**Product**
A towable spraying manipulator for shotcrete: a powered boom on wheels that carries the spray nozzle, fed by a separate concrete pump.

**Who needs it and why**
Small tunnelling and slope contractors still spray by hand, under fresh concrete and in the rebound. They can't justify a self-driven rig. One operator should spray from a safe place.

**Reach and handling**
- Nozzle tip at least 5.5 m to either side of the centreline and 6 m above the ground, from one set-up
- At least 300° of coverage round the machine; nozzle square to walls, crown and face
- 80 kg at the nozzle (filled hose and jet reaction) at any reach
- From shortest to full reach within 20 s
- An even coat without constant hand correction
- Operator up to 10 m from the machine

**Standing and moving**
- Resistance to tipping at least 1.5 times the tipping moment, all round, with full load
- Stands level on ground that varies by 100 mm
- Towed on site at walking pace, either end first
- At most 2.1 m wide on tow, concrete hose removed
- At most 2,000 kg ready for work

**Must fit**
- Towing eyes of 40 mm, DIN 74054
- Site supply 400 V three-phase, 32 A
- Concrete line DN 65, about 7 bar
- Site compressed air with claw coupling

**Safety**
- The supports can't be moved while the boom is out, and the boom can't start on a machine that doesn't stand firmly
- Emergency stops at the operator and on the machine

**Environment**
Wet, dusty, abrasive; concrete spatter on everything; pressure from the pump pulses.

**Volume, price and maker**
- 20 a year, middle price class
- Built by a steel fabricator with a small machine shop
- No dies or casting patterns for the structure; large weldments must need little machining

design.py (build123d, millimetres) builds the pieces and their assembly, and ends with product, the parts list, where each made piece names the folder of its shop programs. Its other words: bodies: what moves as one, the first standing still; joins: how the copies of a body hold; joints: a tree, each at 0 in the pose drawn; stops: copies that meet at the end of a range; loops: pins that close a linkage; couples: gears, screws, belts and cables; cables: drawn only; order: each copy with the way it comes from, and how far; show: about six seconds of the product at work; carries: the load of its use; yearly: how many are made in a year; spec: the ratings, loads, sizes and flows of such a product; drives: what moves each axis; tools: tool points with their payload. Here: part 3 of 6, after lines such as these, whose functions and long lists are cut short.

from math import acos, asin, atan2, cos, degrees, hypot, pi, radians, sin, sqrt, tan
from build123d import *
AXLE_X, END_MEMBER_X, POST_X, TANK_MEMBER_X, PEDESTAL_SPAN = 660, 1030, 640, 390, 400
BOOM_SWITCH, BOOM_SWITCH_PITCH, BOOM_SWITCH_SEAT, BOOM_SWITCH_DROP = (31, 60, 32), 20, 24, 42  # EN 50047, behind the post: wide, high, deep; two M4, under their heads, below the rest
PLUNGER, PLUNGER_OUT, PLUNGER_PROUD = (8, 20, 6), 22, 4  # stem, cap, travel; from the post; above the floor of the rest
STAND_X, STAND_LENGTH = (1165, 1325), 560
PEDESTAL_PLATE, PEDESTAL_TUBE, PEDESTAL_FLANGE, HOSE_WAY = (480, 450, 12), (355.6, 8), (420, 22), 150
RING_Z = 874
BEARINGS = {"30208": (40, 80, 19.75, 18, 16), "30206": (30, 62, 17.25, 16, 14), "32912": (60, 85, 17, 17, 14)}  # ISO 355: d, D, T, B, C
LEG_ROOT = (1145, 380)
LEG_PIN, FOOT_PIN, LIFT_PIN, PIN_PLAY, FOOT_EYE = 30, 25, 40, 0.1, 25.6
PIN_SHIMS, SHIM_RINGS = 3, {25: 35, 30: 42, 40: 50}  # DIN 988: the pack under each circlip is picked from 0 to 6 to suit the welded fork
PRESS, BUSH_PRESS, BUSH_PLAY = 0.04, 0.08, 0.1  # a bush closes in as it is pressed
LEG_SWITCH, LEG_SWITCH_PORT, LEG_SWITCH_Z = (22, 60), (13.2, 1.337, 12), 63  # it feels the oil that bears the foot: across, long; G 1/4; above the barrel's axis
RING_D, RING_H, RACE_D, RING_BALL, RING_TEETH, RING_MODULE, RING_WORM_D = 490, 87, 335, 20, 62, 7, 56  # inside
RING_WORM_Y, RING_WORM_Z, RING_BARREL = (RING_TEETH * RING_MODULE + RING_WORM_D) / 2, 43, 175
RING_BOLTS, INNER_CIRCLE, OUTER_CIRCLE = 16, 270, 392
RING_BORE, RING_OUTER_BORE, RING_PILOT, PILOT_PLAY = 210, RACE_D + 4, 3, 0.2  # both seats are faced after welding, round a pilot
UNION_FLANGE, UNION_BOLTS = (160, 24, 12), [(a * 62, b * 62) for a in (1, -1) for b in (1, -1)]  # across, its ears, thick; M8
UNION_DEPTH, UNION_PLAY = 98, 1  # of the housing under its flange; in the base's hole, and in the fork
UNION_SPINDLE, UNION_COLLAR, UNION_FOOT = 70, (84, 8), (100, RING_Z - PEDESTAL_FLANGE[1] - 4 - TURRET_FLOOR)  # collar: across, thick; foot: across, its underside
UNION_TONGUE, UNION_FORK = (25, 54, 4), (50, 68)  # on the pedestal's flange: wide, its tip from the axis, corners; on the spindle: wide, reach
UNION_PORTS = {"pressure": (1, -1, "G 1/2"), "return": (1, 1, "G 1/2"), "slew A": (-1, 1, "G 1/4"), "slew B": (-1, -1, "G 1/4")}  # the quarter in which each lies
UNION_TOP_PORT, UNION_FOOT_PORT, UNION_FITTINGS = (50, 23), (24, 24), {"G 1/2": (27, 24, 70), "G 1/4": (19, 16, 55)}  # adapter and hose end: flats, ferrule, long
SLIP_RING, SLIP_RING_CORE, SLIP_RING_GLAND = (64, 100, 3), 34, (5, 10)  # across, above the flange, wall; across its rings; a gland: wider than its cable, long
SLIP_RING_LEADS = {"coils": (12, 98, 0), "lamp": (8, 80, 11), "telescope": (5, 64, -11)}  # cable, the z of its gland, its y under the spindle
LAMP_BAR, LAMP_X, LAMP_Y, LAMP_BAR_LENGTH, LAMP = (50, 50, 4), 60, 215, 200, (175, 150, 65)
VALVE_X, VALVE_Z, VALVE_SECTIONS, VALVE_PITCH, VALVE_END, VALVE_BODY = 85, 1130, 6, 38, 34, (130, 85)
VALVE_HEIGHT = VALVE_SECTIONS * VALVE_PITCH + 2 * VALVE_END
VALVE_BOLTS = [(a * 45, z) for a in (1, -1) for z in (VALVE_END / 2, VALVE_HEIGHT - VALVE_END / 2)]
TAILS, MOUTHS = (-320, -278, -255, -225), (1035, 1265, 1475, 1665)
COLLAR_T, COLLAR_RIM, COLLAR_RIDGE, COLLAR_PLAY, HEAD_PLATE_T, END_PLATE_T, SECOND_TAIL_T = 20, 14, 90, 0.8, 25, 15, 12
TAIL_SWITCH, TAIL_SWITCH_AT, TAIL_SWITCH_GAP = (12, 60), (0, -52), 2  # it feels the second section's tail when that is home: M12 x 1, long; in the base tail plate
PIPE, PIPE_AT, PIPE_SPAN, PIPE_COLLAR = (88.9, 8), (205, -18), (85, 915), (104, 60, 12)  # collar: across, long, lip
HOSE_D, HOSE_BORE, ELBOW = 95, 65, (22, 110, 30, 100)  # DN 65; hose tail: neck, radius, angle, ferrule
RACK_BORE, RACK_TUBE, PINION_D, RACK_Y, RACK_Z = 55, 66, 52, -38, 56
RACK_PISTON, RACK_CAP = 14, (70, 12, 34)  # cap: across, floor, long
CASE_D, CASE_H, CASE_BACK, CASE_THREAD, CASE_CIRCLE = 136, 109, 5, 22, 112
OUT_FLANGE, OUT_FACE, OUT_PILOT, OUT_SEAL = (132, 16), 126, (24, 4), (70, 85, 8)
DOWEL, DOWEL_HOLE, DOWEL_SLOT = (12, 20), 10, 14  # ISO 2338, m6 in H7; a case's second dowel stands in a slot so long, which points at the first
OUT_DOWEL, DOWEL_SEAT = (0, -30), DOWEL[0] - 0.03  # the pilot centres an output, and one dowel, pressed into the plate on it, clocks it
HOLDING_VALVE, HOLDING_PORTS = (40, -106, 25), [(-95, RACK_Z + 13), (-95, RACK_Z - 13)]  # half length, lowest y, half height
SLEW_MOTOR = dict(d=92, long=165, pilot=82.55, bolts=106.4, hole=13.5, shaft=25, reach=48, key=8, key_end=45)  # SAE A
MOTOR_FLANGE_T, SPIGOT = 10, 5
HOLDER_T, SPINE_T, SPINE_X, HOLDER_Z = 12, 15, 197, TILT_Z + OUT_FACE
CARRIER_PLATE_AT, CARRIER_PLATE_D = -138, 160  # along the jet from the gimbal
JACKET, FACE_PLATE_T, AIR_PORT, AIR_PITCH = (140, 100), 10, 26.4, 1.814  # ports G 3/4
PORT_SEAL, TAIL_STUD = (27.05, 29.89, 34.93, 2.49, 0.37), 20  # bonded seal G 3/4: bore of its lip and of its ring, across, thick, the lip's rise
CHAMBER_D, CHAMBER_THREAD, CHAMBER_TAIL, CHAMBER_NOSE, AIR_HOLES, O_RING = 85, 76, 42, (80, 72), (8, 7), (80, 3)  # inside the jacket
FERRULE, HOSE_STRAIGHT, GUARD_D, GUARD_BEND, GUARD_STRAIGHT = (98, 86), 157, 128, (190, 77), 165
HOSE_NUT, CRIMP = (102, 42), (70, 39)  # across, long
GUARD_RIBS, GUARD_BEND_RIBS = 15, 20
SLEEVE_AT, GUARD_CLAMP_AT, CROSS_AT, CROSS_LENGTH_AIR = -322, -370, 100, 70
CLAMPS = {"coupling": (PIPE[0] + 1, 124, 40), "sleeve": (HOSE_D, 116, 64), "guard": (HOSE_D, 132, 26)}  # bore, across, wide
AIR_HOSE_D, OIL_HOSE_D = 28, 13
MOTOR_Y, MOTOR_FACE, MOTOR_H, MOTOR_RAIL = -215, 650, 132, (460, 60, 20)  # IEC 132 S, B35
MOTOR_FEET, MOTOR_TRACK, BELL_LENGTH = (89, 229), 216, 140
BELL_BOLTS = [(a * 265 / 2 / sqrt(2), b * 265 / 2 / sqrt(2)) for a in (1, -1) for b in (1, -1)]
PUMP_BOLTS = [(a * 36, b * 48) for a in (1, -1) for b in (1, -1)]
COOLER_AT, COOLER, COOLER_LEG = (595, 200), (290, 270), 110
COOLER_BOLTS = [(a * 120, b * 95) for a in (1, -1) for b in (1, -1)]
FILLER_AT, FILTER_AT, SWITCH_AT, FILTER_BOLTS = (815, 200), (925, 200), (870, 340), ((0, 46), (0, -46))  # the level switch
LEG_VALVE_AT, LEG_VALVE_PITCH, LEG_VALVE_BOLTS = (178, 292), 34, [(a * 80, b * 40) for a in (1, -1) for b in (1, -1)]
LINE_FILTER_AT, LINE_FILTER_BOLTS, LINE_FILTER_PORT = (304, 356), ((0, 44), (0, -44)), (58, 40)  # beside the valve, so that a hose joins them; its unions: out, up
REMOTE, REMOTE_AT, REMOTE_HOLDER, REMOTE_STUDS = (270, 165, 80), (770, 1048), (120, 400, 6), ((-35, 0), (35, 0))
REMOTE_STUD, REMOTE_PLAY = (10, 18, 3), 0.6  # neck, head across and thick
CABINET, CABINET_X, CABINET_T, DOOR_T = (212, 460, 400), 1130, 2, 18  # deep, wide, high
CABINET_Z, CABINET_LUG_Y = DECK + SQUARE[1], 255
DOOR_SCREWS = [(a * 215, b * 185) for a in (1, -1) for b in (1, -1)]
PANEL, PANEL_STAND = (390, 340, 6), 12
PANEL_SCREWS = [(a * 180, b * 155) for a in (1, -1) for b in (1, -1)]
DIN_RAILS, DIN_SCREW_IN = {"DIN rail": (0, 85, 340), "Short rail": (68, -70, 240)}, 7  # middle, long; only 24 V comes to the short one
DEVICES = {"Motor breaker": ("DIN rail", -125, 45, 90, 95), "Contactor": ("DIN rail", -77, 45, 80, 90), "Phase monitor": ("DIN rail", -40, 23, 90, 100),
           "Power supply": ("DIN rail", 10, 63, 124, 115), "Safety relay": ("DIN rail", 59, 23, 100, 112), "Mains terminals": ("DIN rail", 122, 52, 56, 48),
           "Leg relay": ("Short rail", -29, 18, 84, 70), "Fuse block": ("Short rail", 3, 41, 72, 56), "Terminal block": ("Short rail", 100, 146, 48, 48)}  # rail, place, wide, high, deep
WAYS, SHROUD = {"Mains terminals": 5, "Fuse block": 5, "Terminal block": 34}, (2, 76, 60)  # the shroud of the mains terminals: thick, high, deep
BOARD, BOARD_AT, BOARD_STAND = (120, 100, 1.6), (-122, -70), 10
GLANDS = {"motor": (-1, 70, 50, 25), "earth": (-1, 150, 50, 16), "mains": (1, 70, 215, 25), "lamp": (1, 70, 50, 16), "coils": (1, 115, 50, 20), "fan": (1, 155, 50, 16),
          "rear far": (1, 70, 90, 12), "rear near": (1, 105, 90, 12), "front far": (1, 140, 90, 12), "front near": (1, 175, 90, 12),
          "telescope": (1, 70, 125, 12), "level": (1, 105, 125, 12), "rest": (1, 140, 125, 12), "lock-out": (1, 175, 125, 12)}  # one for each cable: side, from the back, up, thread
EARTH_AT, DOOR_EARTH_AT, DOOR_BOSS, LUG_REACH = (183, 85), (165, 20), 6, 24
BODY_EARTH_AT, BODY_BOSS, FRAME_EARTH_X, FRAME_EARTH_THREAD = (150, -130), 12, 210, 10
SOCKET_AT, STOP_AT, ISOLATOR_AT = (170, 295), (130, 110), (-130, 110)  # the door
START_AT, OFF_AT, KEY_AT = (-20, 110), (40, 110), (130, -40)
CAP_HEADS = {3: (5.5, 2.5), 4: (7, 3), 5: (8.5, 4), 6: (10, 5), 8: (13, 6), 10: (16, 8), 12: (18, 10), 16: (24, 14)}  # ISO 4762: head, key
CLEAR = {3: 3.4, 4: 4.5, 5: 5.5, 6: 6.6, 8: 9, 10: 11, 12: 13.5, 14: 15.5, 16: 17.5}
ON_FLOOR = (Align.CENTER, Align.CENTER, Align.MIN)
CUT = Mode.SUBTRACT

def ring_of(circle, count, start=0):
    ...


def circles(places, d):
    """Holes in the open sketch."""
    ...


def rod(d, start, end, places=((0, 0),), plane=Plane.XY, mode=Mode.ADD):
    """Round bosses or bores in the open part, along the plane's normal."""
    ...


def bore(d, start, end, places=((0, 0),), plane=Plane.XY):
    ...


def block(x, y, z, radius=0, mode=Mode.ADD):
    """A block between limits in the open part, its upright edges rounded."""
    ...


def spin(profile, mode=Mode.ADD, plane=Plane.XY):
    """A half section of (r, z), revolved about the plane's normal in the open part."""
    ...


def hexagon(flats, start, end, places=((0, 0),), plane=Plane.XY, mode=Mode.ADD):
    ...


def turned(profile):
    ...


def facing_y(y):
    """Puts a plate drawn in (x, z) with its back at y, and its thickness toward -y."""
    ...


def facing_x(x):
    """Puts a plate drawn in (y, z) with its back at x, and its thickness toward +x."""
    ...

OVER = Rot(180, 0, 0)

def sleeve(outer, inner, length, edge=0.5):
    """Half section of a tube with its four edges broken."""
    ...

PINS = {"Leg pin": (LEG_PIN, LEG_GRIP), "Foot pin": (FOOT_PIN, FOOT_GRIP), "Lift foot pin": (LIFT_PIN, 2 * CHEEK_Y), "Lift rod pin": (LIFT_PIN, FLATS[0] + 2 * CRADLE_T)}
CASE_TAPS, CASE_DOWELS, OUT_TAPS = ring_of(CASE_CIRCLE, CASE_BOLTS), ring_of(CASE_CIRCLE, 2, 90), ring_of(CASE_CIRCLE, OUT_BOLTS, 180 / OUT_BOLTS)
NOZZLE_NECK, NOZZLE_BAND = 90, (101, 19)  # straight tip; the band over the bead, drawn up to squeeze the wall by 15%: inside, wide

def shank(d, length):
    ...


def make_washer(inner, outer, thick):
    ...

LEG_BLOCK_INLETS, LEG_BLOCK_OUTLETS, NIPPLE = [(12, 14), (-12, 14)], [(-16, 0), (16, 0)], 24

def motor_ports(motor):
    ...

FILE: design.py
def make_motor_case(motor):
    """An orbital motor: it bears on z = 0, its shaft points to -z."""
    r, long = motor["d"] / 2, motor["long"]
    with BuildPart() as case:
        with BuildSketch():
            Circle(motor["pilot"] / 2 + 1)
            SlotCenterToCenter(motor["bolts"], 1.7 * motor["hole"], rotation=90)
            Ellipse(motor["pilot"] / 2 - 4, motor["bolts"] / 2 + 3)
            circles([(0, motor["bolts"] / 2), (0, -motor["bolts"] / 2)], motor["hole"])
        extrude(amount=MOTOR_FLANGE_T)
        rod(motor["pilot"] - 0.05, -SPIGOT, 0)
        spin([(0, MOTOR_FLANGE_T), (r - 4, MOTOR_FLANGE_T), (r - 4, 0.3 * long), (r, 0.36 * long), (r, 0.66 * long), (r - 1.5, 0.67 * long), (r, 0.68 * long), (r, long - 4), (r - 4, long), (0, long)])
        rod(OIL_HOSE_D + 4, long, long + 12, motor_ports(motor))
        bore(0.6 * motor["pilot"], -SPIGOT, 2 - SPIGOT)
        bore(motor["shaft"] + 0.1, -SPIGOT, 0.7 * long)
        bore(1.3 * r + 0.2, 0.7 * long - 0.1, 0.88 * long + 0.1)
    return case.part


BRAKE_VALVE, BRAKE_PORTS = (-84, 34, (65, 135)), [(17, 110), (-17, 110)]


def make_slew_motor():
    """The brake valve hangs under it, and takes the hoses."""
    low, half, along = BRAKE_VALVE
    with BuildPart() as motor:
        add(make_motor_case(SLEW_MOTOR))
        block((low, -SLEW_MOTOR["d"] / 2 + 12), (-half, half), along, 3)
        rod(OIL_HOSE_D + 4, low - NIPPLE, low, BRAKE_PORTS, Plane.YZ)
    return motor.part


def make_motor_shaft(motor):
    r, long = motor["shaft"] / 2, motor["long"]
    with BuildPart() as shaft:
        rod(motor["shaft"], -motor["reach"], 0.7 * long)
        block((0, r + 2), (-motor["key"] / 2, motor["key"] / 2), (-motor["key_end"], -SPIGOT - 1))
        with BuildSketch(Plane.XY.offset(0.7 * long)):
            Circle(0.325 * motor["d"])
            circles(ring_of(0.75 * motor["d"], 6), 0.22 * motor["d"])  # the gerotor
        extrude(amount=0.18 * long)
    return shaft.part


# ======== Bought: rotary actuators. The rack is a double piston, and ends the swing on the caps

RACK_PLANE, RACK_RATIO = Plane((0, RACK_Y, RACK_Z), (0, 1, 0), (1, 0, 0)), radians(PINION_D / 2)  # mm a degree
PINION_SPAN = (RACK_Z - RACK_BORE / 2 - 0.5, RACK_Z + RACK_BORE / 2 + 0.5)


def rack_halves(swing):
    """Half the length of the rack, and of its bore."""
    stroke = RACK_RATIO * (swing[1] - swing[0])
    half = (stroke + PINION_D) / 2 + RACK_PISTON
    return half, half + stroke / 2


def make_actuator_case(swing):
    (cap, floor, long), (half, low, high) = RACK_CAP, HOLDING_VALVE
    room = rack_halves(swing)[1]
    end, pipe = room + floor, -RACK_TUBE / 2 - 7
    with BuildPart() as case:
        for side in (1, -1):
            rod(cap, side * (end - long), side * end, plane=RACK_PLANE)
        fillet([edge for edge in case.edges().filter_by(GeomType.CIRCLE) if abs(edge.center().X) > end - 1], 20)
        spin([(0, 0), (CASE_D / 2, 0), (CASE_D / 2, CASE_H - 2), (CASE_D / 2 - 2, CASE_H), (0, CASE_H)])
        rod(RACK_TUBE, long - end, end - long, plane=RACK_PLANE)
        block((-half, half), (low, RACK_Y), (RACK_Z - high, RACK_Z + high), 3)  # the counterbalance valves
        rod(10, long - end - 8, end - long + 8, [(pipe, 0)], RACK_PLANE)
        rod(15, -RACK_Y, 8 - RACK_Y - pipe, [(side * (end - long + 8), RACK_Z) for side in (1, -1)], Plane.XZ)
        rod(OIL_HOSE_D + 4, -half - NIPPLE, -half, HOLDING_PORTS, Plane.YZ)
        bore(RACK_BORE, -room, room, plane=RACK_PLANE)
        bore(BEARINGS["32912"][1], CASE_BACK, PINION_SPAN[0])
        bore(BEARINGS["32912"][0] + 6, *PINION_SPAN)
        bore(BEARINGS["32912"][1], PINION_SPAN[1], CASE_H)
        bore(10, 0, CASE_THREAD, CASE_TAPS)
        bore(DOWEL[0], 0, DOWEL_HOLE + 0.5, CASE_DOWELS)
    return case.part


def make_actuator_rack(swing):
    half = rack_halves(swing)[0]
    with BuildPart() as rack:
        rod(RACK_BORE - 0.1, -half, half, plane=RACK_PLANE)
        block((RACK_PISTON - half, half - RACK_PISTON), (-PINION_D / 2 - 0.1, 0), PINION_SPAN, mode=CUT)
    return rack.part


def make_actuator_output():
    """Flange, shaft and pinion in one, with the nut that sets two bearings 32912 back to back."""
    d, _, wide, *_ = BEARINGS["32912"]
    (near, far), (flange, thick), land, pilot = PINION_SPAN, OUT_FLANGE, OUT_SEAL[0] / 2, OUT_PILOT[0] / 2 - 0.1
    with BuildPart() as shaft:
        spin([(0, CASE_BACK + 1), (land, CASE_BACK + 1), (land, near - wide), (d / 2, near - wide), (d / 2, near), (PINION_D / 2, near), (PINION_D / 2, far), (d / 2, far), (d / 2, far + wide),
              (land, far + wide), (land, OUT_FACE - thick), (flange / 2, OUT_FACE - thick), (flange / 2, OUT_FACE - 1), (flange / 2 - 1, OUT_FACE),
              (pilot, OUT_FACE), (pilot, OUT_FACE + OUT_PILOT[1] - 1), (pilot - 1, OUT_FACE + OUT_PILOT[1]), (0, OUT_FACE + OUT_PILOT[1])])
        fillet([edge for edge in shaft.edges().filter_by(GeomType.CIRCLE) if abs(edge.radius - d / 2) < 0.01 and edge.center().Z > far + 1], 0.8)
        fillet([edge for edge in shaft.edges().filter_by(GeomType.CIRCLE) if abs(edge.radius - PINION_D / 2) < 0.01], 2)
        bore(10, OUT_FACE - thick, OUT_FACE, OUT_TAPS)
        bore(DOWEL[0], OUT_FACE - DOWEL_HOLE - 0.5, OUT_FACE, [OUT_DOWEL])
    return shaft.part


# ======== Bought: slewing drive

RING_WORM = Plane((0, RING_WORM_Y, RING_WORM_Z), (0, 0, 1), (-1, 0, 0))
RING_INNER_H, RING_SCREW_Z, RING_GEAR_R, RING_SEAT = 70, 58, RING_TEETH * RING_MODULE / 2, 110
SLEW_MOTOR_BOLTS = [(0, SLEW_MOTOR["bolts"] / 2), (0, -SLEW_MOTOR["bolts"] / 2)]


def ball_track(d, mode):
    with Locations((0, 0, RING_WORM_Z)):
        Torus(RACE_D / 2, d / 2, mode=mode)


def make_slew_housing():
    with BuildPart() as housing:
        rod(RING_D, 0, RING_H - 8)
        rod(2 * RING_WORM_Z - 1, -RING_BARREL + 30, RING_BARREL, plane=RING_WORM)
        with BuildSketch(RING_WORM.offset(RING_BARREL - 18)):
            SlotOverall(SLEW_MOTOR["bolts"] + 28, 2 * RING_WORM_Z - 2, rotation=90)
        extrude(amount=18)
        spin([(RACE_D / 2 - 2, 12), (RING_D / 2 - 12, 12), (RING_D / 2 - 12, RING_H), (0, RING_H), (0, RING_INNER_H), (RACE_D / 2 - 2, RING_INNER_H)], CUT)
        ball_track(RING_BALL + 0.1, CUT)
        bore(RING_BORE, 0, RING_H)
        bore(CAP_HEADS[16][0] + 2, RING_SCREW_Z, RING_H, ring_of(INNER_CIRCLE, RING_BOLTS))
        bore(CLEAR[16], 0, RING_H, ring_of(INNER_CIRCLE, RING_BOLTS))
        bore(62, -RING_BARREL + 40, RING_BARREL, plane=RING_WORM)
        bore(SLEW_MOTOR["pilot"], RING_BARREL - SPIGOT, RING_BARREL, plane=RING_WORM)
        bore(12, RING_BARREL - 18, RING_BARREL, SLEW_MOTOR_BOLTS, RING_WORM)
    return housing.part


def make_slew_ring():
    """The outer race with the worm wheel"""
    with BuildPart() as ring:
        spin([(RING_OUTER_BORE / 2, 16), (RING_GEAR_R, 16), (RING_GEAR_R, RING_H - 7), (RING_D / 2 - 6, RING_H - 7), (RING_D / 2 - 6, RING_H), (RING_OUTER_BORE / 2, RING_H)])
        spin([(RING_GEAR_R - 1, RING_H - 7), (RING_D / 2, RING_H - 7), (RING_D / 2, RING_H), (RING_GEAR_R - 1, RING_H)], CUT)
        ball_track(RING_BALL + 0.1, CUT)
        bore(16, RING_H - 32, RING_H, ring_of(OUTER_CIRCLE, RING_BOLTS))
    return ring.part


def make_slew_balls():
    with BuildPart() as cage:
        spin([(RACE_D / 2 - 1, RING_WORM_Z - 13), (RACE_D / 2 + 1, RING_WORM_Z - 13), (RACE_D / 2 + 1, RING_WORM_Z + 13), (RACE_D / 2 - 1, RING_WORM_Z + 13)])
        with Locations((0, 0, RING_WORM_Z)):
            with PolarLocations(RACE_D / 2, 36):
                Sphere(RING_BALL / 2)
    return cage.part


def make_slew_seal():
    return turned([(RING_GEAR_R, 75), (RING_D / 2 - 12, 75), (RING_D / 2 - 12, RING_H - 8), (RING_GEAR_R, RING_H - 6)])


def make_slew_worm():
    r, end = RING_WORM_D / 2 - 0.3, RING_SEAT + BEARINGS["30206"][2]
    with BuildPart() as worm:
        spin([(0, -end), (15, -end), (15, -RING_SEAT), (19, -RING_SEAT), (19, -60), (r, -50), (r, 50), (19, 60), (19, RING_SEAT), (15, RING_SEAT), (15, end + 1), (19, end + 1), (19, RING_BARREL - 8), (0, RING_BARREL - 8)])
        bore(SLEW_MOTOR["shaft"], RING_BARREL - SLEW_MOTOR["reach"] - 2, RING_BARREL)
        block((0, SLEW_MOTOR["shaft"] / 2 + 3.3), (-SLEW_MOTOR["key"] / 2, SLEW_MOTOR["key"] / 2), (RING_BARREL - SLEW_MOTOR["reach"] + 2, RING_BARREL), mode=CUT)
    return worm.part


# ======== Bought: rotary union with slip ring. Its galleries, seals, rings and brushes are left undrawn

UNION_TOP, UNION_UNDERSIDE = Plane.XY.offset(UNION_FLANGE[2]), Plane((0, 0, UNION_FOOT[1]), (1, 0, 0), (0, 0, -1))
SLIP_RING_TOP = UNION_FLANGE[2] + SLIP_RING[1]


def union_fittings(face, at):
    """In the open part: the adapter in each port of this face, with the nut and ferrule of its hose."""
    for a, b, size in UNION_PORTS.values():
        (flats, ferrule, long), port = UNION_FITTINGS[size], [(a * at[0], b * at[1])]
        rod(ferrule, 0, long, port, face)
        hexagon(flats, 0, 9, port, face)
        hexagon(flats, 14, 28, port, face)


def make_rotary_union_housing():
    """With the slip ring's cover, which bears the brushes. Its ears leave the small holes of the turret's base open, by which rain drains."""
    (across, ear, flange), (collar, thick), (cover, _, wall), (wider, long) = UNION_FLANGE, UNION_COLLAR, SLIP_RING, SLIP_RING_GLAND
    with BuildPart() as housing:
        rod(HOSE_WAY - UNION_PLAY, -UNION_DEPTH, 0)
        chamfer(housing.edges().sort_by(Axis.Z)[0], 2)
        with BuildSketch():
            Circle(across / 2)
            for at in UNION_BOLTS[:2]:
                SlotCenterPoint((0, 0), at, ear)
            circles(UNION_BOLTS, CLEAR[8])
        extrude(amount=flange)
        rod(cover, flange, SLIP_RING_TOP)
        fillet(housing.edges().sort_by(Axis.Z)[-1], wall)
        for d, z, _ in SLIP_RING_LEADS.values():
            rod(d + wider, -cover / 2 - long, 0, [(0, z)], Plane.YZ)
        union_fittings(UNION_TOP, UNION_TOP_PORT)
        bore(UNION_SPINDLE + PIN_PLAY, -UNION_DEPTH, 0)
        bore(collar + 1, -thick - PIN_PLAY, PIN_PLAY)
        bore(SLIP_RING_CORE + 1, 0, flange)
        bore(cover - 2 * wall, flange, SLIP_RING_TOP - wall)
    return housing.part


def make_rotary_union_spindle():
    """With the slip ring's core, whose leads go down its bore. It hangs by its collar: the fork only keeps it from turning, so the slewing ring's play doesn't load its bearings."""
    (collar, thick), (foot, under), (wide, reach), top = UNION_COLLAR, UNION_FOOT, UNION_FORK, -UNION_DEPTH - 2
    gap = (UNION_TONGUE[0] + UNION_PLAY) / 2
    with BuildPart() as spindle:
        rod(foot, under, top)
        block((0, reach), (-wide / 2, wide / 2), (under, top))
        with BuildSketch(Plane.YZ.offset(foot / 2)) as fork:
            Polygon((-gap - 2, under), (gap + 2, under), (gap, under + 3), (gap, top), (-gap, top), (-gap, under + 3), align=None)
        extrude(fork.sketch, reach, mode=CUT)
        rod(UNION_SPINDLE, top, 0)
        rod(collar, -thick, 0)
        rod(SLIP_RING_CORE, 0, SLIP_RING_TOP - 2 * SLIP_RING[2])
        union_fittings(UNION_UNDERSIDE, UNION_FOOT_PORT)
        rod(SLIP_RING_CORE, under - SLIP_RING_GLAND[1], under)  # one gland for the three cables
    return spindle.part


# ======== Bought: concrete and air lines

CLAMP_LUG = 12


def clamp_screws(kind):
    return [(side * (CLAMPS[kind][1] / 2 + 9), 0) for side in (1, -1)]


def make_clamp_half(kind, tapped):
    """It lies on +x of the hose's axis, z; the tapped half is turned round to meet the plain one."""
    inner, outer, wide = CLAMPS[kind]
    with BuildPart() as half:
        spin(sleeve(outer, inner, wide, 2), plane=Plane.XY.offset(-wide / 2))
        block((0, CLAMP_LUG + 1), (-outer / 2 - 19, outer / 2 + 19), (-11, 11))
        bore(inner, -wide, wide)
        if kind == "coupling":
            bore(PIPE_COLLAR[0], -PIPE_COLLAR[2], PIPE_COLLAR[2])
        if kind == "sleeve" and not tapped:
            rod(40, outer / 2 - 6, CROSS_AT - 24, plane=Plane.YZ)
            bore(12, outer / 2 - 2, CROSS_AT, plane=Plane.YZ)
        split(bisect_by=Plane.YZ.offset(1))
        bore(8 if tapped else CLEAR[8], 0, CLAMP_LUG + 1, clamp_screws(kind), Plane.YZ)
    return half.part


def bend(outer, inner, radius, angle, plane):
    """A tube's bend toward the plane's +y in the open part."""
    with BuildSketch(plane) as section:
        Circle(outer / 2)
        Circle(inner / 2, mode=CUT)
    revolve(section.sketch, Axis(plane.origin + plane.y_dir * radius, -plane.x_dir), angle)


def after_bend(radius, angle, plane):
    return Plane(plane.location * Pos(0, radius, 0) * Rot(-angle, 0, 0) * Pos(0, -radius, 0))


TAIL_BEND = Plane.XY.offset(PIPE_COLLAR[2] + ELBOW[0])
TAIL_FERRULE = after_bend(*ELBOW[1:3], TAIL_BEND)


def make_hose_tail():
    with BuildPart() as tail:
        spin([(HOSE_BORE / 2, 0), (PIPE_COLLAR[0] / 2, 0), (PIPE_COLLAR[0] / 2, PIPE_COLLAR[2]), (PIPE[0] / 2, PIPE_COLLAR[2]), (PIPE[0] / 2, TAIL_BEND.origin.Z), (HOSE_BORE / 2, TAIL_BEND.origin.Z)])
        bend(PIPE[0], HOSE_BORE, *ELBOW[1:3], TAIL_BEND)
        spin([(HOSE_BORE / 2, 0), (48, 0), (52, 5), (52, ELBOW[3]), (HOSE_D / 2 + 1, ELBOW[3]), (HOSE_D / 2 + 1, 12), (HOSE_BORE / 2, 12)], plane=TAIL_FERRULE)
    return tail.part


FERRULE_AT = CARRIER_PLATE_AT - 4
GUARD_START = Plane((0, 0, FERRULE_AT - FERRULE[1] - HOSE_STRAIGHT), (-1, 0, 0), (0, 0, -1))
GUARD_END = after_bend(*GUARD_BEND, GUARD_START)
FERRULE_THREAD = CHAMBER_TAIL - HOLDER_T - 4
STEM_HEAD, STEM_NECK = (88, 8), 80


def make_hose_ferrule():
    """z = 0 is the mouth of its nut; the head of the stem, with the gasket, meets the chamber."""
    r, long, head, back = FERRULE[0] / 2, FERRULE[1], -FERRULE_THREAD - STEM_HEAD[1], -HOSE_NUT[1] - 1
    return turned([(HOSE_BORE / 2, -FERRULE_THREAD), (STEM_HEAD[0] / 2, -FERRULE_THREAD), (STEM_HEAD[0] / 2, head), (STEM_NECK / 2, head), (STEM_NECK / 2, back),
                   (r, back), (r, -long), (HOSE_D / 2, -long), (HOSE_D / 2, CRIMP[1] - long), (CRIMP[0] / 2, CRIMP[1] - long), (CRIMP[0] / 2, -long), (HOSE_BORE / 2, -long)])


def make_hose_nut():
    """It swivels on the stem, so the hose comes off without turning; the notches take a hook spanner."""
    (outer, long), room, head = HOSE_NUT, STEM_HEAD[0] / 2 + 0.2, -FERRULE_THREAD - STEM_HEAD[1]
    with BuildPart() as nut:
        spin([(CHAMBER_THREAD / 2, 0), (outer / 2 - 2, 0), (outer / 2, -2), (outer / 2, 2 - long), (outer / 2 - 2, -long), (STEM_NECK / 2 + 0.2, -long),
              (STEM_NECK / 2 + 0.2, head), (room, head), (room, 2 - FERRULE_THREAD), (CHAMBER_THREAD / 2, 2 - FERRULE_THREAD)])
        with PolarLocations(outer / 2, 6):
            Box(8, 10, FERRULE_THREAD, mode=CUT)
    return nut.part


def make_hose_end():
    with BuildPart() as hose:
        spin([(HOSE_BORE / 2, 0), (HOSE_D / 2, 0), (HOSE_D / 2, -HOSE_STRAIGHT - CRIMP[1]), (CRIMP[0] / 2, -HOSE_STRAIGHT - CRIMP[1]),
              (CRIMP[0] / 2, -HOSE_STRAIGHT), (HOSE_BORE / 2, -HOSE_STRAIGHT)], plane=GUARD_START)
        bend(HOSE_D, HOSE_BORE, *GUARD_BEND, GUARD_START)
        spin([(HOSE_BORE / 2, 0), (HOSE_D / 2, 0), (HOSE_D / 2, GUARD_STRAIGHT), (HOSE_BORE / 2, GUARD_STRAIGHT)], plane=GUARD_END)
    return hose.part


def make_bend_guard():
    r, R, pitch = HOSE_D / 2 + 0.5, GUARD_D / 2, GUARD_STRAIGHT / GUARD_RIBS
    ribs = [p for k in range(GUARD_RIBS) for p in ((R - 6, k * pitch + 1), (R, k * pitch + 3), (R, (k + 1) * pitch - 3), (R - 6, (k + 1) * pitch - 1))]
    with BuildPart() as guard:
        bend(GUARD_D - 12, 2 * r, *GUARD_BEND, GUARD_START)
        for k in range(GUARD_BEND_RIBS):
            spin([(R - 7, -3), (R, -2), (R, 2), (R - 7, 3)], plane=after_bend(GUARD_BEND[0], GUARD_BEND[1] * (k + 0.5) / GUARD_BEND_RIBS, GUARD_START))
        spin([(r, 0), (R - 6, 0), *ribs, (R - 6, GUARD_STRAIGHT), (r, GUARD_STRAIGHT)], plane=GUARD_END)
    return guard.part


def make_nozzle_band():
    """Its band, bridge and loops are drawn as one ring"""
    r, wide = NOZZLE_BAND[0] / 2, NOZZLE_BAND[1]
    with BuildPart() as band:
        rod(2 * r + 6, 0, wide)
        rod(14, -18, 18, [(-r - 9, wide / 2)], Plane.YZ)
        rod(6, -18, 38, [(-r - 9, wide / 2)], Plane.YZ)
        hexagon(10, 18, 26, [(-r - 9, wide / 2)], Plane.YZ)
        bore(2 * r, 0, wide)
    return band.part


TAIL_LENGTH = 100


def make_air_tail():
    """z = 0 bears on its seal."""
    with BuildPart() as tail:
        spin([(0, -TAIL_STUD), (AIR_PORT / 2 - 1, -TAIL_STUD), (AIR_PORT / 2, 1 - TAIL_STUD), (AIR_PORT / 2, 18), (11, 20), (11, 48), (17, 50), (17, TAIL_LENGTH), (0, TAIL_LENGTH)])
        rod(36, 0, 2)
        hexagon(32, 2, 11)
        hexagon(35, 22, 42)
        bore(18, -TAIL_STUD, TAIL_LENGTH)
    return tail.part


def make_port_seal():
    return make_washer(*PORT_SEAL[1:4])


def make_port_seal_lip():
    """Drawn free: it stands out of the steel ring on both sides."""
    r, R, thick, rise = PORT_SEAL[0] / 2, PORT_SEAL[1] / 2 - 0.01, *PORT_SEAL[3:]
    side = [(r, 0.3 * thick), (r + (R - r) / 4, -rise), (r + (R - r) / 2, -rise), (R, 0)]
    return turned(side + [(x, thick - z) for x, z in side[::-1]])


def make_air_cross():
    """Air enters by the claw at -z and leaves by both ends; the stud at -x holds it."""
    half = CROSS_LENGTH_AIR / 2
    with BuildPart() as cross:
        rod(42, -half, half, plane=Plane.XZ)
        spin([(0, 0), (19, 0), (19, -34), (16, -36), (16, -48), (24, -50), (24, -68), (0, -68)])
        rod(34, -24, 0, plane=Plane.YZ)
        rod(12, -40, -24, plane=Plane.YZ)
        bore(AIR_PORT, -half, half, plane=Plane.XZ)
        bore(20, -68, 0)
    return cross.part


# ======== Bought: power pack and valves

MOTOR_FOOT_HOLES = [(a * MOTOR_TRACK / 2, -z) for a in (1, -1) for z in MOTOR_FEET]
MOTOR_GLAND = (0, 158, -205)


def make_pump_motor():
    """z runs along the shaft from the flange, y is up."""
    with BuildPart() as motor:
        spin([(0, -385), (112, -385), (126, -370), (126, -295), (96, -295), (96, -40), (70, -12), (150, -12), (150, 0), (115, 0), (115, 4), (0, 4)])
        with Locations(*[Rot(0, 0, a) * Pos(108, 0, -168) for a in range(-45, 226, 15) if not 55 < a < 125]):
            Box(34, 4, 250)
        block((-60, 60), (85, 188), (-190, -70), 8)
        for side in (1, -1):
            block(sorted((side * 60, side * 128)), (-MOTOR_H, 16 - MOTOR_H), (-255, -63))
            block(sorted((side * 60, side * 76)), (-MOTOR_H, -50), (-255, -63))
        rod(30, MOTOR_GLAND[2], -190, [MOTOR_GLAND[:2]])
        bore(24, MOTOR_H - 16, -MOTOR_H, MOTOR_FOOT_HOLES, Plane.XZ)
        bore(12, 0, MOTOR_H, MOTOR_FOOT_HOLES, Plane.XZ)
        bore(12, -12, 0, BELL_BOLTS)
        bore(38.1, -340, 4)
        bore(126, -261, -59)
    return motor.part


def make_pump_motor_rotor():
    return turned([(0, -335), (19, -335), (19, -260), (62, -260), (62, -60), (19, -60), (19, 80), (0, 80)])


def make_bell_housing():
    with BuildPart() as bell:
        spin([(115, 0), (150, 0), (150, 12), (116, 14), (112, 40), (86, 85), (80, BELL_LENGTH), (18.3, BELL_LENGTH), (18.3, BELL_LENGTH - 14), (73, BELL_LENGTH - 14), (79, 82), (105, 38), (109, 6), (115, 6)])
        bore(CLEAR[12], 0, 16, BELL_BOLTS)
        bore(24, 12, 16, BELL_BOLTS)
        bore(8, BELL_LENGTH - 14, BELL_LENGTH, PUMP_BOLTS)
    return bell.part


def make_coupling():
    motor, pump = (38 - PRESS) / 2, (18 - PRESS) / 2
    return turned([(motor, 35), (33, 35), (33, 70), (40, 72), (40, 96), (33, 98), (28, 122), (pump, 122), (pump, 90), (0, 90), (0, 80), (motor, 80)])


PUMP_PORT_Z = 62


def make_gear_pump():
    """z = 0 bears on the bell housing."""
    with BuildPart() as pump:
        block((-45, 45), (-58, 58), (0, 16), 9)
        with BuildSketch(Plane.XY.offset(16)):
            SlotOverall(108, 66, rotation=90)
            Rectangle(88, 52)
        extrude(amount=100)
        rod(36.5, -5, 0)
        rod(36, 0, 66, [(0, PUMP_PORT_Z)], Plane.YZ.rotated((0, 0, 180)))
        rod(26, 0, 76, [(0, PUMP_PORT_Z)], Plane.XZ)
        bore(CLEAR[8], 0, 16, PUMP_BOLTS)
        bore(18.1, -5, 100)
        bore(40.2, 39.9, 80.1)
    return pump.part


def make_pump_shaft():
    return turned([(0, -48), (9, -48), (9, 40), (20, 40), (20, 80), (9, 80), (9, 98), (0, 98)])


COOLER_MID, COOLER_PORT_Y, COOLER_PORT_Z = COOLER_LEG + COOLER[1] / 2, 38, (-90, 70)


def make_cooler_shroud():
    w, h = COOLER
    with BuildPart() as shroud:
        block((-w / 2, w / 2), (-70, 5), (COOLER_LEG, COOLER_LEG + h), 8)
        for x in (-120, 120):
            block((x - 18, x + 18), (-110, 110), (0, 4))
            block((x - 15, x + 15), (-20, -14), (4, COOLER_LEG))
        bore(204, -5, 70, [(0, COOLER_MID)], Plane.XZ)
        bore(CLEAR[8], 0, 4, COOLER_BOLTS)
    return shroud.part


def make_cooler_core():
    w, h = COOLER
    with BuildPart() as core:
        block((-w / 2 - 10, w / 2 + 10), (5, 72), (COOLER_LEG + 18, COOLER_LEG + h - 18), 4)
        with Locations(*[(0, 72, COOLER_MID + 16 * k) for k in range(-6, 7)]):
            Box(w - 50, 12, 8, mode=CUT)
        rod(26, -w / 2 - 35, 0, [(COOLER_PORT_Y, COOLER_MID + COOLER_PORT_Z[0])], Plane.YZ)
        rod(26, 0, w / 2 + 35, [(COOLER_PORT_Y, COOLER_MID + COOLER_PORT_Z[1])], Plane.YZ)
    return core.part


def make_cooler_tail():
    with BuildPart() as tail:
        spin([(0, 0), (11, 0), (11, 40), (14, 42), (14, TAIL_LENGTH), (0, TAIL_LENGTH)])
        hexagon(30, 0, 20)
    return tail.part


COOLER_BEND = (45, 90, Plane.XY.offset(35))
COOLER_ELBOW_END, COOLER_FERRULE = after_bend(*COOLER_BEND), 60


def make_cooler_elbow():
    with BuildPart() as tail:
        hexagon(30, 0, 20)
        rod(20, 20, COOLER_BEND[2].origin.Z)
        bore(15, 0, COOLER_BEND[2].origin.Z)
        bend(20, 15, *COOLER_BEND)
        spin(sleeve(26, 15, COOLER_FERRULE), plane=COOLER_ELBOW_END)
    return tail.part


def make_cooler_fan():
    """With its guard; z = 0 on the shroud."""
    with BuildPart() as fan:
        spin([(100, 0), (110, 0), (108, 22), (100, 22)])
        spin([(0, -30), (42, -30), (42, 34), (36, 42), (0, 42)])
        for r in (56, 71, 86):
            spin([(r - 2, 17), (r + 2, 17), (r + 2, 22), (r - 2, 22)])
        with Locations(*[Rot(0, 0, 30 * k) * Pos(72, 0, 18) for k in range(12)]):
            Box(64, 4, 6)
        with Locations(*[Rot(0, 0, 360 / 7 * k) * Pos(66, 0, -12) * Rot(25, 0, 0) for k in range(7)]):
            Box(58, 48, 2)
    return fan.part


def make_filler():
    return turned([(9, -14), (12, -14), (12, 0), (20, 0), (20, 12), (31, 14), (31, 46), (26, 52), (0, 52), (0, 20), (9, 20)])


def make_level_switch():
    with BuildPart() as switch:
        spin([(0, -170), (10, -170), (10, -140), (5, -138), (5, -12), (12, -12), (12, 0), (13, 0), (13, 40), (0, 40)])
        hexagon(32, 0, 10)
    return switch.part

def make_return_filter():
    with BuildPart() as head:
        block((-26, 26), (-58, 58), (0, 12), 14)
        spin([(0, -170), (28, -170), (33, -162), (33, 0), (37, 0), (37, 44), (30, 54), (0, 54)])
        rod(28, 0, 62, [(0, 27)], Plane.YZ)
        bore(CLEAR[8], 0, 12, FILTER_BOLTS)
    return head.part


def make_line_filter():
    """With the pressure gauge, and a G 3/8 hose union in inlet and outlet."""
    out, up = LINE_FILTER_PORT
    with BuildPart() as head:
        block((-22, 22), (-56, 56), (0, 12), 10)
        block((-32, 32), (-33, 33), (10, 62), 6)
        spin([(0, 62), (31, 62), (31, 160), (22, 172), (0, 172)])
        rod(OIL_HOSE_D + 6, -out, out, [(0, up)], Plane.YZ)
        for side in (1, -1):
            hexagon(22, side * 32, side * 39, [(0, up)], Plane.YZ)
            hexagon(22, side * 43, side * (out - 2), [(0, up)], Plane.YZ)
        rod(48, 30, 36, [(0, 125)], Plane.XZ)
        bore(CLEAR[8], 0, 12, LINE_FILTER_BOLTS)
    return head.part


def make_screw_plug():
    with BuildPart() as plug:
        shank(AIR_PORT, 13)
        hexagon(32, 0, 10)
    return plug.part


def make_sight_glass():
    with BuildPart() as glass:
        add(make_screw_plug())
        bore(22, 8, 10)
    return glass.part


def make_strainer():
    with BuildPart() as strainer:
        shank(AIR_PORT, 13)
        hexagon(36, 0, 12)
        rod(54, 12, 110)
        bore(19, -13, 105)
    return strainer.part


LEVERS = [(LEG_VALVE_PITCH * (k - 1.5), 22) for k in range(4)]
LEG_VALVE_PORTS = [(x, z) for x, _ in LEVERS for z in (28, 56)]
LOCK_PLUG = (-113, -36, 42)


def make_leg_valve():
    """Without current, the solenoid at its end shuts the oil off from the four spools"""
    coil, plug_face, high = LOCK_PLUG
    with BuildPart() as valve:
        block((-90, 90), (-50, 50), (0, 8), 8)
        block((-88, 88), (-30, 31), (8, 76), 5)
        for x, y in LEVERS:
            block((x - 14, x + 14), (-6, 38), (76, 104), 4)
        rod(7, 104, 215, LEVERS)
        rod(OIL_HOSE_D + 4, 30, 44, LEG_VALVE_PORTS, Plane.XZ)
        rod(22, 76, 90, [(a * 76, b * 14) for a in (1, -1) for b in (1, -1)])
        rod(36, coil - 25, coil + 25, [(0, high)], Plane.YZ)
        block((coil - 14, coil + 14), (plug_face, 0), (high - 14, high + 14))
        bore(CLEAR[8], 0, 8, LEG_VALVE_BOLTS)
    return valve.part


def make_lever_knob():
    return turned([(0, 20), (3.49, 20), (3.49, 0), (7, 0), (9, 36), (6, 42), (0, 42)])


SPOOLS = [VALVE_END + VALVE_PITCH * (k + 0.5) for k in range(VALVE_SECTIONS)]
SPOOL_Z, VALVE_PORTS = 52, [VALVE_END / 2, *SPOOLS]
VALVE_ELBOWS, ELBOW_REACH = [(-16, VALVE_BODY[1] + 24), (16, VALVE_BODY[1] + 46)], 22


def make_boom_valve():
    """x toward the levers, y up the stack, z away from the cheek."""
    half, deep = VALVE_BODY[0] / 2, VALVE_BODY[1]
    with BuildPart() as valve:
        block((-half + 4, half - 4), (0, VALVE_HEIGHT), (0, deep - 3))
        for y in (VALVE_END / 2, *SPOOLS, VALVE_HEIGHT - VALVE_END / 2):
            block((-half, half), (y - VALVE_END / 2, y + VALVE_END / 2), (0, deep), 3)
        rod(30, half, half + 48, [(y, SPOOL_Z) for y in SPOOLS], Plane.YZ)
        rod(9, half + 48, half + 150, [(y, SPOOL_Z) for y in SPOOLS], Plane.YZ)
        for x, z in VALVE_ELBOWS:
            rod(OIL_HOSE_D + 4, deep, z + 9, [(x, y) for y in VALVE_PORTS])
            rod(OIL_HOSE_D + 2, x - ELBOW_REACH, x, [(y, z) for y in VALVE_PORTS], Plane.YZ)
        bore(CLEAR[8], 0, deep, VALVE_BOLTS)
    return valve.part


def make_valve_boot():
    return turned([(4.5, 0), (8, 0), (12, 10), (12, 24), (6, 40), (4.5, 40)])


def make_valve_coils():
    with BuildPart() as coils:
        rod(30, 0, 36, [(y, z) for y in SPOOLS for z in (22, 58)])
        block((VALVE_END, VALVE_HEIGHT - VALVE_END), (20, 60), (20, 44))
    return coils.part


# ======== Bought: electrics

CABINET_LUGS = [(x - CABINET_X, side * CABINET_LUG_Y) for x in STAND_X for side in (1, -1)]
CABINET_BACK = Plane((0, 0, CABINET[2] / 2), (0, 1, 0), (1, 0, 0))
ENTRIES = {**GLANDS, "socket": (-1, *SOCKET_AT, 25)}


def make_cabinet():
    deep, wide, high = CABINET
    with BuildPart() as box:
        block((0, deep), (-wide / 2, wide / 2), (0, high), 4)
        block((CABINET_T, deep), (CABINET_T - wide / 2, wide / 2 - CABINET_T), (CABINET_T, high - CABINET_T), mode=CUT)
        for x, y in CABINET_LUGS:
            block((x - 16, x + 16), sorted((y * (wide / 2 - 1) / CABINET_LUG_Y, y * 1.06)), (0, 4))
        rod(28, deep - 20, deep, DOOR_SCREWS, CABINET_BACK)
        rod(14, CABINET_T, CABINET_T + PANEL_STAND, PANEL_SCREWS, CABINET_BACK)
        bore(6, deep - 20, deep, DOOR_SCREWS, CABINET_BACK)
        bore(6, CABINET_T, CABINET_T + PANEL_STAND, PANEL_SCREWS, CABINET_BACK)
        bore(CLEAR[8], 0, 4, CABINET_LUGS)
        rod(16, 0, BODY_BOSS, [BODY_EARTH_AT])
        bore(6, CABINET_T, BODY_BOSS, [BODY_EARTH_AT])
        for side, x, z, d in ENTRIES.values():
            rod(d + 10, -side * (wide / 2 - 8), -side * wide / 2, [(x, z)], Plane.XZ)
            bore(d, -side * (wide / 2 - 9), -side * wide / 2, [(x, z)], Plane.XZ)
    return box.part


def make_cabinet_door():
    _, wide, high = CABINET
    with BuildPart() as door:
        block((1 - wide / 2, wide / 2 - 1), (1 - high / 2, high / 2 - 1), (0, DOOR_T), 4)
        block((3 - wide / 2, wide / 2 - 3), (3 - high / 2, high / 2 - 3), (0, DOOR_T - CABINET_T), mode=CUT)
        rod(16, 0, DOOR_T, DOOR_SCREWS)
        bore(CLEAR[6], 0, DOOR_T, DOOR_SCREWS)
        bore(22.3, 0, DOOR_T, [STOP_AT, ISOLATOR_AT, START_AT, OFF_AT, KEY_AT])
        rod(16, DOOR_BOSS, DOOR_T, [DOOR_EARTH_AT])
        bore(6, DOOR_BOSS, DOOR_T - CABINET_T, [DOOR_EARTH_AT])
    return door.part


def make_earth_stud():
    """With its toothed washer, a ring lug toward each side, and the nut."""
    with BuildPart() as stud:
        shank(6, 6)
        rod(12, 0, 6)
        with BuildSketch(Plane.XY.offset(3)):
            SlotOverall(2 * LUG_REACH - 12, 10, rotation=90)
        extrude(amount=2)
        for side in (1, -1):
            rod(7, side * (LUG_REACH - 10), side * LUG_REACH, [(0, 5)], Plane.XZ)
        hexagon(10, 6, 11)
        rod(6, 11, 15)
    return stud.part


GLAND_CABLES, GLAND_HIGH = {25: 16, 20: 12, 16: 8, 12: 5}, 28


def make_gland(d):
    with BuildPart() as gland:
        spin([(0, -8), (d / 2, -8), (d / 2, 0), (d / 2 + 1, 0), (d / 2 + 1, GLAND_HIGH - 5), (d / 2 - 2, GLAND_HIGH), (0, GLAND_HIGH)])
        hexagon(d + 5, 0, 5)
        hexagon(d + 4, 11, 21)
        bore(GLAND_CABLES[d] + 0.4, -8, GLAND_HIGH)
    return gland.part


def make_remote_socket():
    """With its plug, whose cable leaves toward -y."""
    with BuildPart() as socket:
        rod(25, -8, 0)
        block((-42, 42), (-38, 38), (0, 26), 6)
        block((-34, 34), (-30, 30), (26, 70), 8)
        rod(20, 0, 52, [(0, 46)], Plane.XZ)
    return socket.part


def make_stop_button():
    return turned([(0, -52), (11, -52), (11, 0), (15, 0), (15, 8), (9, 10), (9, 18), (20, 20), (20, 28), (14, 33), (0, 34)])


def make_isolator():
    with BuildPart() as switch:
        rod(22, -56, 0)
        block((-32, 32), (-32, 32), (0, 8), 6)
        rod(44, 8, 16)
        block((-26, 26), (-6, 6), (16, 34), 4)
    return switch.part


BUTTON_DEPTH = 46


def make_push_button():
    return turned([(0, -BUTTON_DEPTH), (11, -BUTTON_DEPTH), (11, 0), (15, 0), (15, 9), (14, 11), (12, 11), (12, 10), (0, 10)])


def make_key_switch():
    with BuildPart() as switch:
        add(make_push_button())
        block((-10, 10), (-1.2, 1.2), (10, 36), 1)
    return switch.part


def make_leg_switch():
    """z = 0 seals on the cylinder's valve; its cable leaves the far end."""
    (across, long), (thread, _, deep) = LEG_SWITCH, LEG_SWITCH_PORT
    with BuildPart() as switch:
        shank(thread, deep)
        hexagon(19, 0, 9)
        spin([(0, 9), (across / 2, 9), (across / 2, long - 14), (6, long - 12), (5, long), (0, long)])
    return switch.part


TAIL_SWITCH_X = TAILS[1] - SECOND_TAIL_T - TAIL_SWITCH_GAP
TAIL_SWITCH_NUT = TAIL_SWITCH_X - TAILS[0] + END_PLATE_T


def make_telescope_switch():
    """z = 0 is its sensing face."""
    with BuildPart() as switch:
        rod(TAIL_SWITCH[0], 0, TAIL_SWITCH[1])
        hexagon(17, TAIL_SWITCH_NUT, TAIL_SWITCH_NUT + 4)
    return switch.part


BOOM_SWITCH_TAPS = [(side * BOOM_SWITCH_PITCH / 2, 0) for side in (1, -1)]
PLUNGER_PLANE = Plane((0, 0, PLUNGER_OUT), (1, 0, 0), (0, 1, 0))
PLUNGER_TOP = BOOM_SWITCH_DROP + PLUNGER_PROUD


def make_boom_switch():
    """Drawn about its screws: z = 0 lies on the post, y is up."""
    (wide, high, deep), (stem, cap, travel), head = BOOM_SWITCH, PLUNGER, PLUNGER_TOP - PLUNGER[2] - 4
    with BuildPart() as switch:
        block((-wide / 2, wide / 2), (8 - high, 8), (0, deep), 3)
        rod(cap, 8, head, plane=PLUNGER_PLANE)
        rod(cap, -8 - high, 8 - high, plane=PLUNGER_PLANE)
        bore(stem + 0.2, head - 2 * travel, head, plane=PLUNGER_PLANE)
        bore(stem + 2.2, head - 3 * travel - 2, head - 2 * travel, plane=PLUNGER_PLANE)
        bore(CLEAR[4], 0, deep, BOOM_SWITCH_TAPS)
        bore(8, BOOM_SWITCH_SEAT, deep, BOOM_SWITCH_TAPS)
    return switch.part


def make_switch_plunger():
    """The boom's keel presses it in as it lands in the rest."""
    stem, cap, travel = PLUNGER
    under = PLUNGER_TOP - 4
    collar = under - 3 * travel
    with BuildPart() as plunger:
        spin([(0, collar - 2), (stem / 2 + 1, collar - 2), (stem / 2 + 1, collar), (stem / 2, collar), (stem / 2, under), (cap / 2, under), (cap / 2, PLUNGER_TOP - 1), (cap / 2 - 1, PLUNGER_TOP), (0, PLUNGER_TOP)], plane=PLUNGER_PLANE)
    return plunger.part


DIN_RAIL = (35, 27, 7.5, 1)  # EN 60715: wide, crown, high, thick


def make_din_rail(name):
    (wide, crown, high, thick), half = DIN_RAIL, DIN_RAILS[name][2] / 2
    with BuildPart() as rail:
        block((-half, half), (-crown / 2, crown / 2), (0, high))
        block((-half, half), (-wide / 2, wide / 2), (high - thick, high))
        block((-half, half), (thick - crown / 2, crown / 2 - thick), (thick, high), mode=CUT)
        bore(CLEAR[4], 0, thick, [(side * (half - DIN_SCREW_IN), 0) for side in (1, -1)])
    return rail.part


def make_device(name):
    """A housing that clips onto the rail, with a row of terminals above and below its nose."""
    *_, wide, high, deep = DEVICES[name]
    rail, crown, top, thick = DIN_RAIL
    with BuildPart() as device:
        block((-wide / 2, wide / 2), (-high / 2, high / 2), (3, 0.7 * deep))
        block((-wide / 2, wide / 2), (-min(22, high / 2 - 8), min(22, high / 2 - 8)), (0.7 * deep, deep))
        block((-wide, wide), (-rail / 2, rail / 2), (top - thick, top), mode=CUT)
        block((-wide, wide), (0.5 - rail / 2, rail / 2), (0, top), mode=CUT)
        for y in (-rail / 2 - 3, -rail / 2):
            block((-wide, wide), (y, y + 1.2), (top * (y == -rail / 2), 22), mode=CUT)  # frees the latch
        count = WAYS.get(name, int(wide // 11))
        bore(min(5, wide / count - 1.5), 0.7 * deep - 4, 0.7 * deep, [(wide * ((k + 0.5) / count - 0.5), side * (high / 2 - 3.5)) for k in range(count) for side in (1, -1)])
    return device.part


def make_mains_terminals():
    """They are live with the isolator off, so they stand alone between two partitions, under a cover."""
    (thick, high, deep), half = SHROUD, DEVICES["Mains terminals"][2] / 2
    with BuildPart() as terminals:
        add(make_device("Mains terminals"))
        for side in (1, -1):
            block(sorted((side * half, side * (half + thick))), (-high / 2, high / 2), (24, deep))
        block((-half, half), (-high / 2, high / 2), (deep - thick, deep))
    return terminals.part


def make_standoff():
    with BuildPart() as standoff:
        hexagon(5.5, 0, BOARD_STAND)
        shank(3, 5)
        bore(3, BOARD_STAND - 7, BOARD_STAND)
    return standoff.part


JOYSTICKS = [(x, -2) for x in (-66, -8, 50)]


def make_remote_case():
    """z = 0 is its back; the bow guards the joysticks."""
    wide, high, deep = REMOTE
    with BuildPart() as case:
        block((-wide / 2, wide / 2), (-high / 2, high / 2), (0, deep), 28)
        fillet(case.edges().group_by(Axis.Z)[-1], 12)
        with BuildSketch(Plane.XY.offset(deep + 18)):
            with Locations((0, 12)):
                RectangleRounded(wide + 18, high + 30, 48)
                RectangleRounded(wide - 14, high - 2, 32, mode=CUT)
        extrude(amount=14)
        for side in (1, -1):
            block(sorted((side * (wide / 2 - 6), side * (wide / 2 + 8))), (-40, 30), (20, deep + 20), 3)
        neck = -REMOTE_HOLDER[2] - REMOTE_PLAY
        rod(REMOTE_STUD[0], neck, 0, REMOTE_STUDS)
        rod(REMOTE_STUD[1], neck - REMOTE_STUD[2], neck, REMOTE_STUDS)
    return case.part


def make_joystick():
    return turned([(0, 0), (21, 0), (20, 8), (13, 13), (13, 17), (6, 24), (6, 34), (11, 38), (11, 50), (6, 55), (0, 55)])


def make_remote_button():
    return turned([(0, 0), (12, 0), (12, 10), (18, 12), (18, 22), (12, 27), (0, 28)])


LAMP_THREAD, LAMP_UP = 14, 15 + LAMP[1] / 2


def make_lamp_housing():
    """z = 0 stands on the bar; it shines toward +x."""
    wide, high, deep = LAMP
    with BuildPart() as lamp:
        with BuildSketch(Plane.YZ.offset(-deep / 2)):
            with Locations((0, LAMP_UP)):
                RectangleRounded(wide, high, 8)
        extrude(amount=deep)
        block((deep / 2 - 5, deep), (18 - wide / 2, wide / 2 - 18), (LAMP_UP + 16 - high / 2, LAMP_UP + high / 2 - 16), mode=CUT)
        with Locations(*[(-deep / 2, 16 * k, LAMP_UP) for k in range(-4, 5)]):
            Box(36, 9, high, mode=CUT)
        block((-14, 14), (-40, 40), (0, 16))
        bore(10, 0, LAMP_THREAD)
    return lamp.part


def make_lamp_lens():
    wide, high, _ = LAMP
    with BuildPart() as lens:
        Box(wide - 36, high - 32, 3, align=ON_FLOOR)
        with Locations((0, 0, 3)):
            with GridLocations(26, 27, 5, 4):
                Cone(11, 6, 3, align=ON_FLOOR)
    return lens.part


# ======== Where each copy stands, what holds it, and the order in which it goes in

PLACES, BODIES, JOINS, JOINTS, LOOPS, COUPLES, STOPS, DRIVES, ORDER = {}, {"frame": []}, [], [], [], [], [], [], []
# Screws go in with threadlocker, those through the tank's lid with thread sealant. Wheel bolts are drawn up crosswise to 150 N m, and again after the first 50 km.
WORLD, X, Y, Z = Location(), (1, 0, 0), (0, 1, 0), (0, 0, 1)
BACK_X, BACK_Y, DOWN = (-1, 0, 0), (0, -1, 0), (0, 0, -1)
OIL_BAR, PEAK_BAR, OIL_FLOW = 160, 180, 16e6 / 60  # at work; where the relief valve opens; mm3 a second
RAMS, RAM_SWINGS = {}, {}


def point(frame, at=(0, 0, 0)):
    return [round(v, 3) for v in (frame * Pos(*at)).position]


def way(frame, along=Z):
    return [round(v, 6) for v in (frame * Pos(*along)).position - frame.position]


def place(piece, body, where):
    PLACES.setdefault(piece, []).append(where)
    name = f"{piece}-{len(PLACES[piece])}"
    BODIES.setdefault(body, []).append(name)
    return name


class Bench:
    """A list of assembly steps: the whole product's, or those of a group that is built aside."""

    def __init__(self, name=None):
        self.name, self.steps = name, [] if name else ORDER

    def put(self, names, frame=WORLD, side=Z, travel=50, then=None, **more):
        """They come from that side of the frame; then: a further move on the way out, in the same frame."""
        move = {"path": [way(frame, [travel * v for v in side]), way(frame, then)]} if then else {"from": way(frame, side), "travel": travel}
        self.steps.append({"put": list(names), **move, **more})

    def fit(self, piece, body, where, side=Z, travel=50, to=(), by="weld", **more):
        """One copy, from that side of its own coordinates, joined to others."""
        name = place(piece, body, where)
        self.put([name], where, side, travel, **more)
        JOINS.extend([name, other, by] for other in to)
        return name

    def screws(self, piece, body, frame, places, z=0, inward=False, travel=0, aside=(3, 3)):
        """Screws that point down the frame's z; inward: each is first brought in from the side, over so many times its x and y as aside says."""
        names, travel = [place(piece, body, frame * Pos(x, y, z)) for x, y in places], travel or int(piece.rpartition("x")[2]) + 2
        if not inward:
            return self.put(names, frame, Z, travel)
        for name, (x, y) in zip(names, places):
            self.put([name], frame, Z, travel, then=(aside[0] * x, aside[1] * y, 0))

    def take(self, group, frame=WORLD, side=Z, travel=50, **more):
        ORDER.append({"group": group.name, "steps": group.steps})
        self.put(["@" + group.name], frame, side, travel, **more)

    def pin(self, piece, body, frame, at):
        """A headed pin along the frame's y, its shims and its circlip."""
        d, grip = PINS[piece]
        where = frame * Pos(at[0], 0, at[1]) * facing_y(-grip / 2)
        self.fit(piece, body, where, Z, grip + PIN_SHIMS + 12)
        self.fit(f"Shims {d}", body, where * Pos(0, 0, -grip) * OVER, Z, PIN_SHIMS + 12)
        self.fit(f"Circlip {d}", body, where * Pos(0, 0, -grip - PIN_SHIMS - 0.4) * OVER, Z, 12)

    def dowels(self, body, frame, places, to, side=Z):
        """Pressed halfway into a face on the frame's z = 0, which looks to that side."""
        for at in places:
            self.fit("Dowel", body, frame * Pos(*at, -DOWEL_HOLE), side, DOWEL_HOLE + 2, to=[to], by="press")

    def tail(self, body, where):
        """A hose tail that bears on z = 0, with the seal under it."""
        self.put([place(piece, body, where * Pos(0, 0, -PORT_SEAL[3])) for piece in ("Port seal", "Port seal lip")], where, Z, 10)
        self.fit("Air tail", body, where, Z, TAIL_STUD + 3)

    def bearing(self, size, where, outer_body, inner_body, side, travel, seat=None):
        cup, cone = place(f"Bearing {size} cup", outer_body, where), place(f"Bearing {size} cone", inner_body, where)
        self.put([cup, cone], where, side, travel)
        if seat:
            JOINS.append([cup, seat, "press"])
        return cup, cone

    def clamp(self, kind, body, where, grips):
        for half, turn in (("back", HALF_TURN), ("front", WORLD)):
            self.fit(f"{kind.capitalize()} clamp {half}", body, where * turn, X, 70, to=grips, by="clamp")
        self.screws("Screw M8x25", body, where * facing_x(CLAMP_LUG + 1), clamp_screws(kind))


def joint(name, kind, on, moves, frame, axis, at=(0, 0, 0), span=None, **more):
    JOINTS.append({"name": name, "type": kind, "on": on, "moves": moves, "at": point(frame, at), "axis": way(frame, axis), **({"range": [round(v, 2) for v in span]} if span else {}), **more})


def push(size, bar=OIL_BAR):
    """Newtons of a cylinder."""
    return pi / 4 * size["bore"] ** 2 * bar / 10


def ram(name, size, on, moves, frame, pivot, foot, head, speed):
    """A cylinder between two pins, in the frame's (x, z), that drives the hinge at pivot; the ends of its stroke are the hinge's stops."""
    long, angle = hypot(head[0] - foot[0], head[1] - foot[1]), degrees(atan2(head[1] - foot[1], head[0] - foot[0]))
    where = RAMS[name] = frame * Pos(foot[0], 0, foot[1]) * Rot(0, -angle, 0)
    kind = name.split()[-1].capitalize()
    barrel, piston = place(f"{kind} barrel", f"{name} barrel", where), place(f"{kind} rod", f"{name} rod", where * Pos(long, 0, 0))
    joint(f"{name} swing", "hinge", on, f"{name} barrel", where, Y)
    joint(f"{name} stroke", "slide", f"{name} barrel", f"{name} rod", where, X, span=(size["closed"] - long, size["closed"] + size["stroke"] - long))
    LOOPS.append({"between": [f"{name} rod", moves], "at": point(where, (long, 0, 0)), "axis": way(where, Y)})
    lever = abs((pivot[0] - foot[0]) * sin(radians(angle)) - (pivot[1] - foot[1]) * cos(radians(angle))) / 1000
    DRIVES.append({"joint": name, "by": [barrel, piston], "rated": round(0.95 * push(size) * lever, -2), "peak": round(0.95 * push(size, PEAK_BAR) * lever, -2), "speed": speed, "brake": True})
    a, b = (hypot(x - pivot[0], z - pivot[1]) for x, z in (foot, head))
    spread = lambda pins: degrees(acos((a * a + b * b - pins * pins) / (2 * a * b)))
    RAM_SWINGS[name] = [int(100 * (spread(size["closed"] + out) - spread(long))) / 100 for out in (0, size["stroke"])]
    STOPS.extend({"joint": name, "at": at, "between": [barrel, piston]} for at in RAM_SWINGS[name])
    return [barrel, piston]


def swung(at, angle, about=(0, 0)):
    a = radians(angle)
    return about[0] + at[0] * cos(a) - at[1] * sin(a), about[1] + at[0] * sin(a) + at[1] * cos(a)


main = Bench()
ACROSS, HALF_TURN = Rot(0, 0, 90), Rot(0, 0, 180)
CORNERS = {"rear far": (1, 1), "rear near": (1, -1), "front far": (-1, 1), "front near": (-1, -1)}
LEG_FRAMES = {name: Pos(a * LEG_ROOT[0], b * LEG_ROOT[1], 0) * Rot(0, 0, degrees(atan2(b, a))) for name, (a, b) in CORNERS.items()}
LEG_BLOCKS, LEG_SWITCHES = {}, {}
RING = Pos(-AXLE_X, 0, RING_Z)
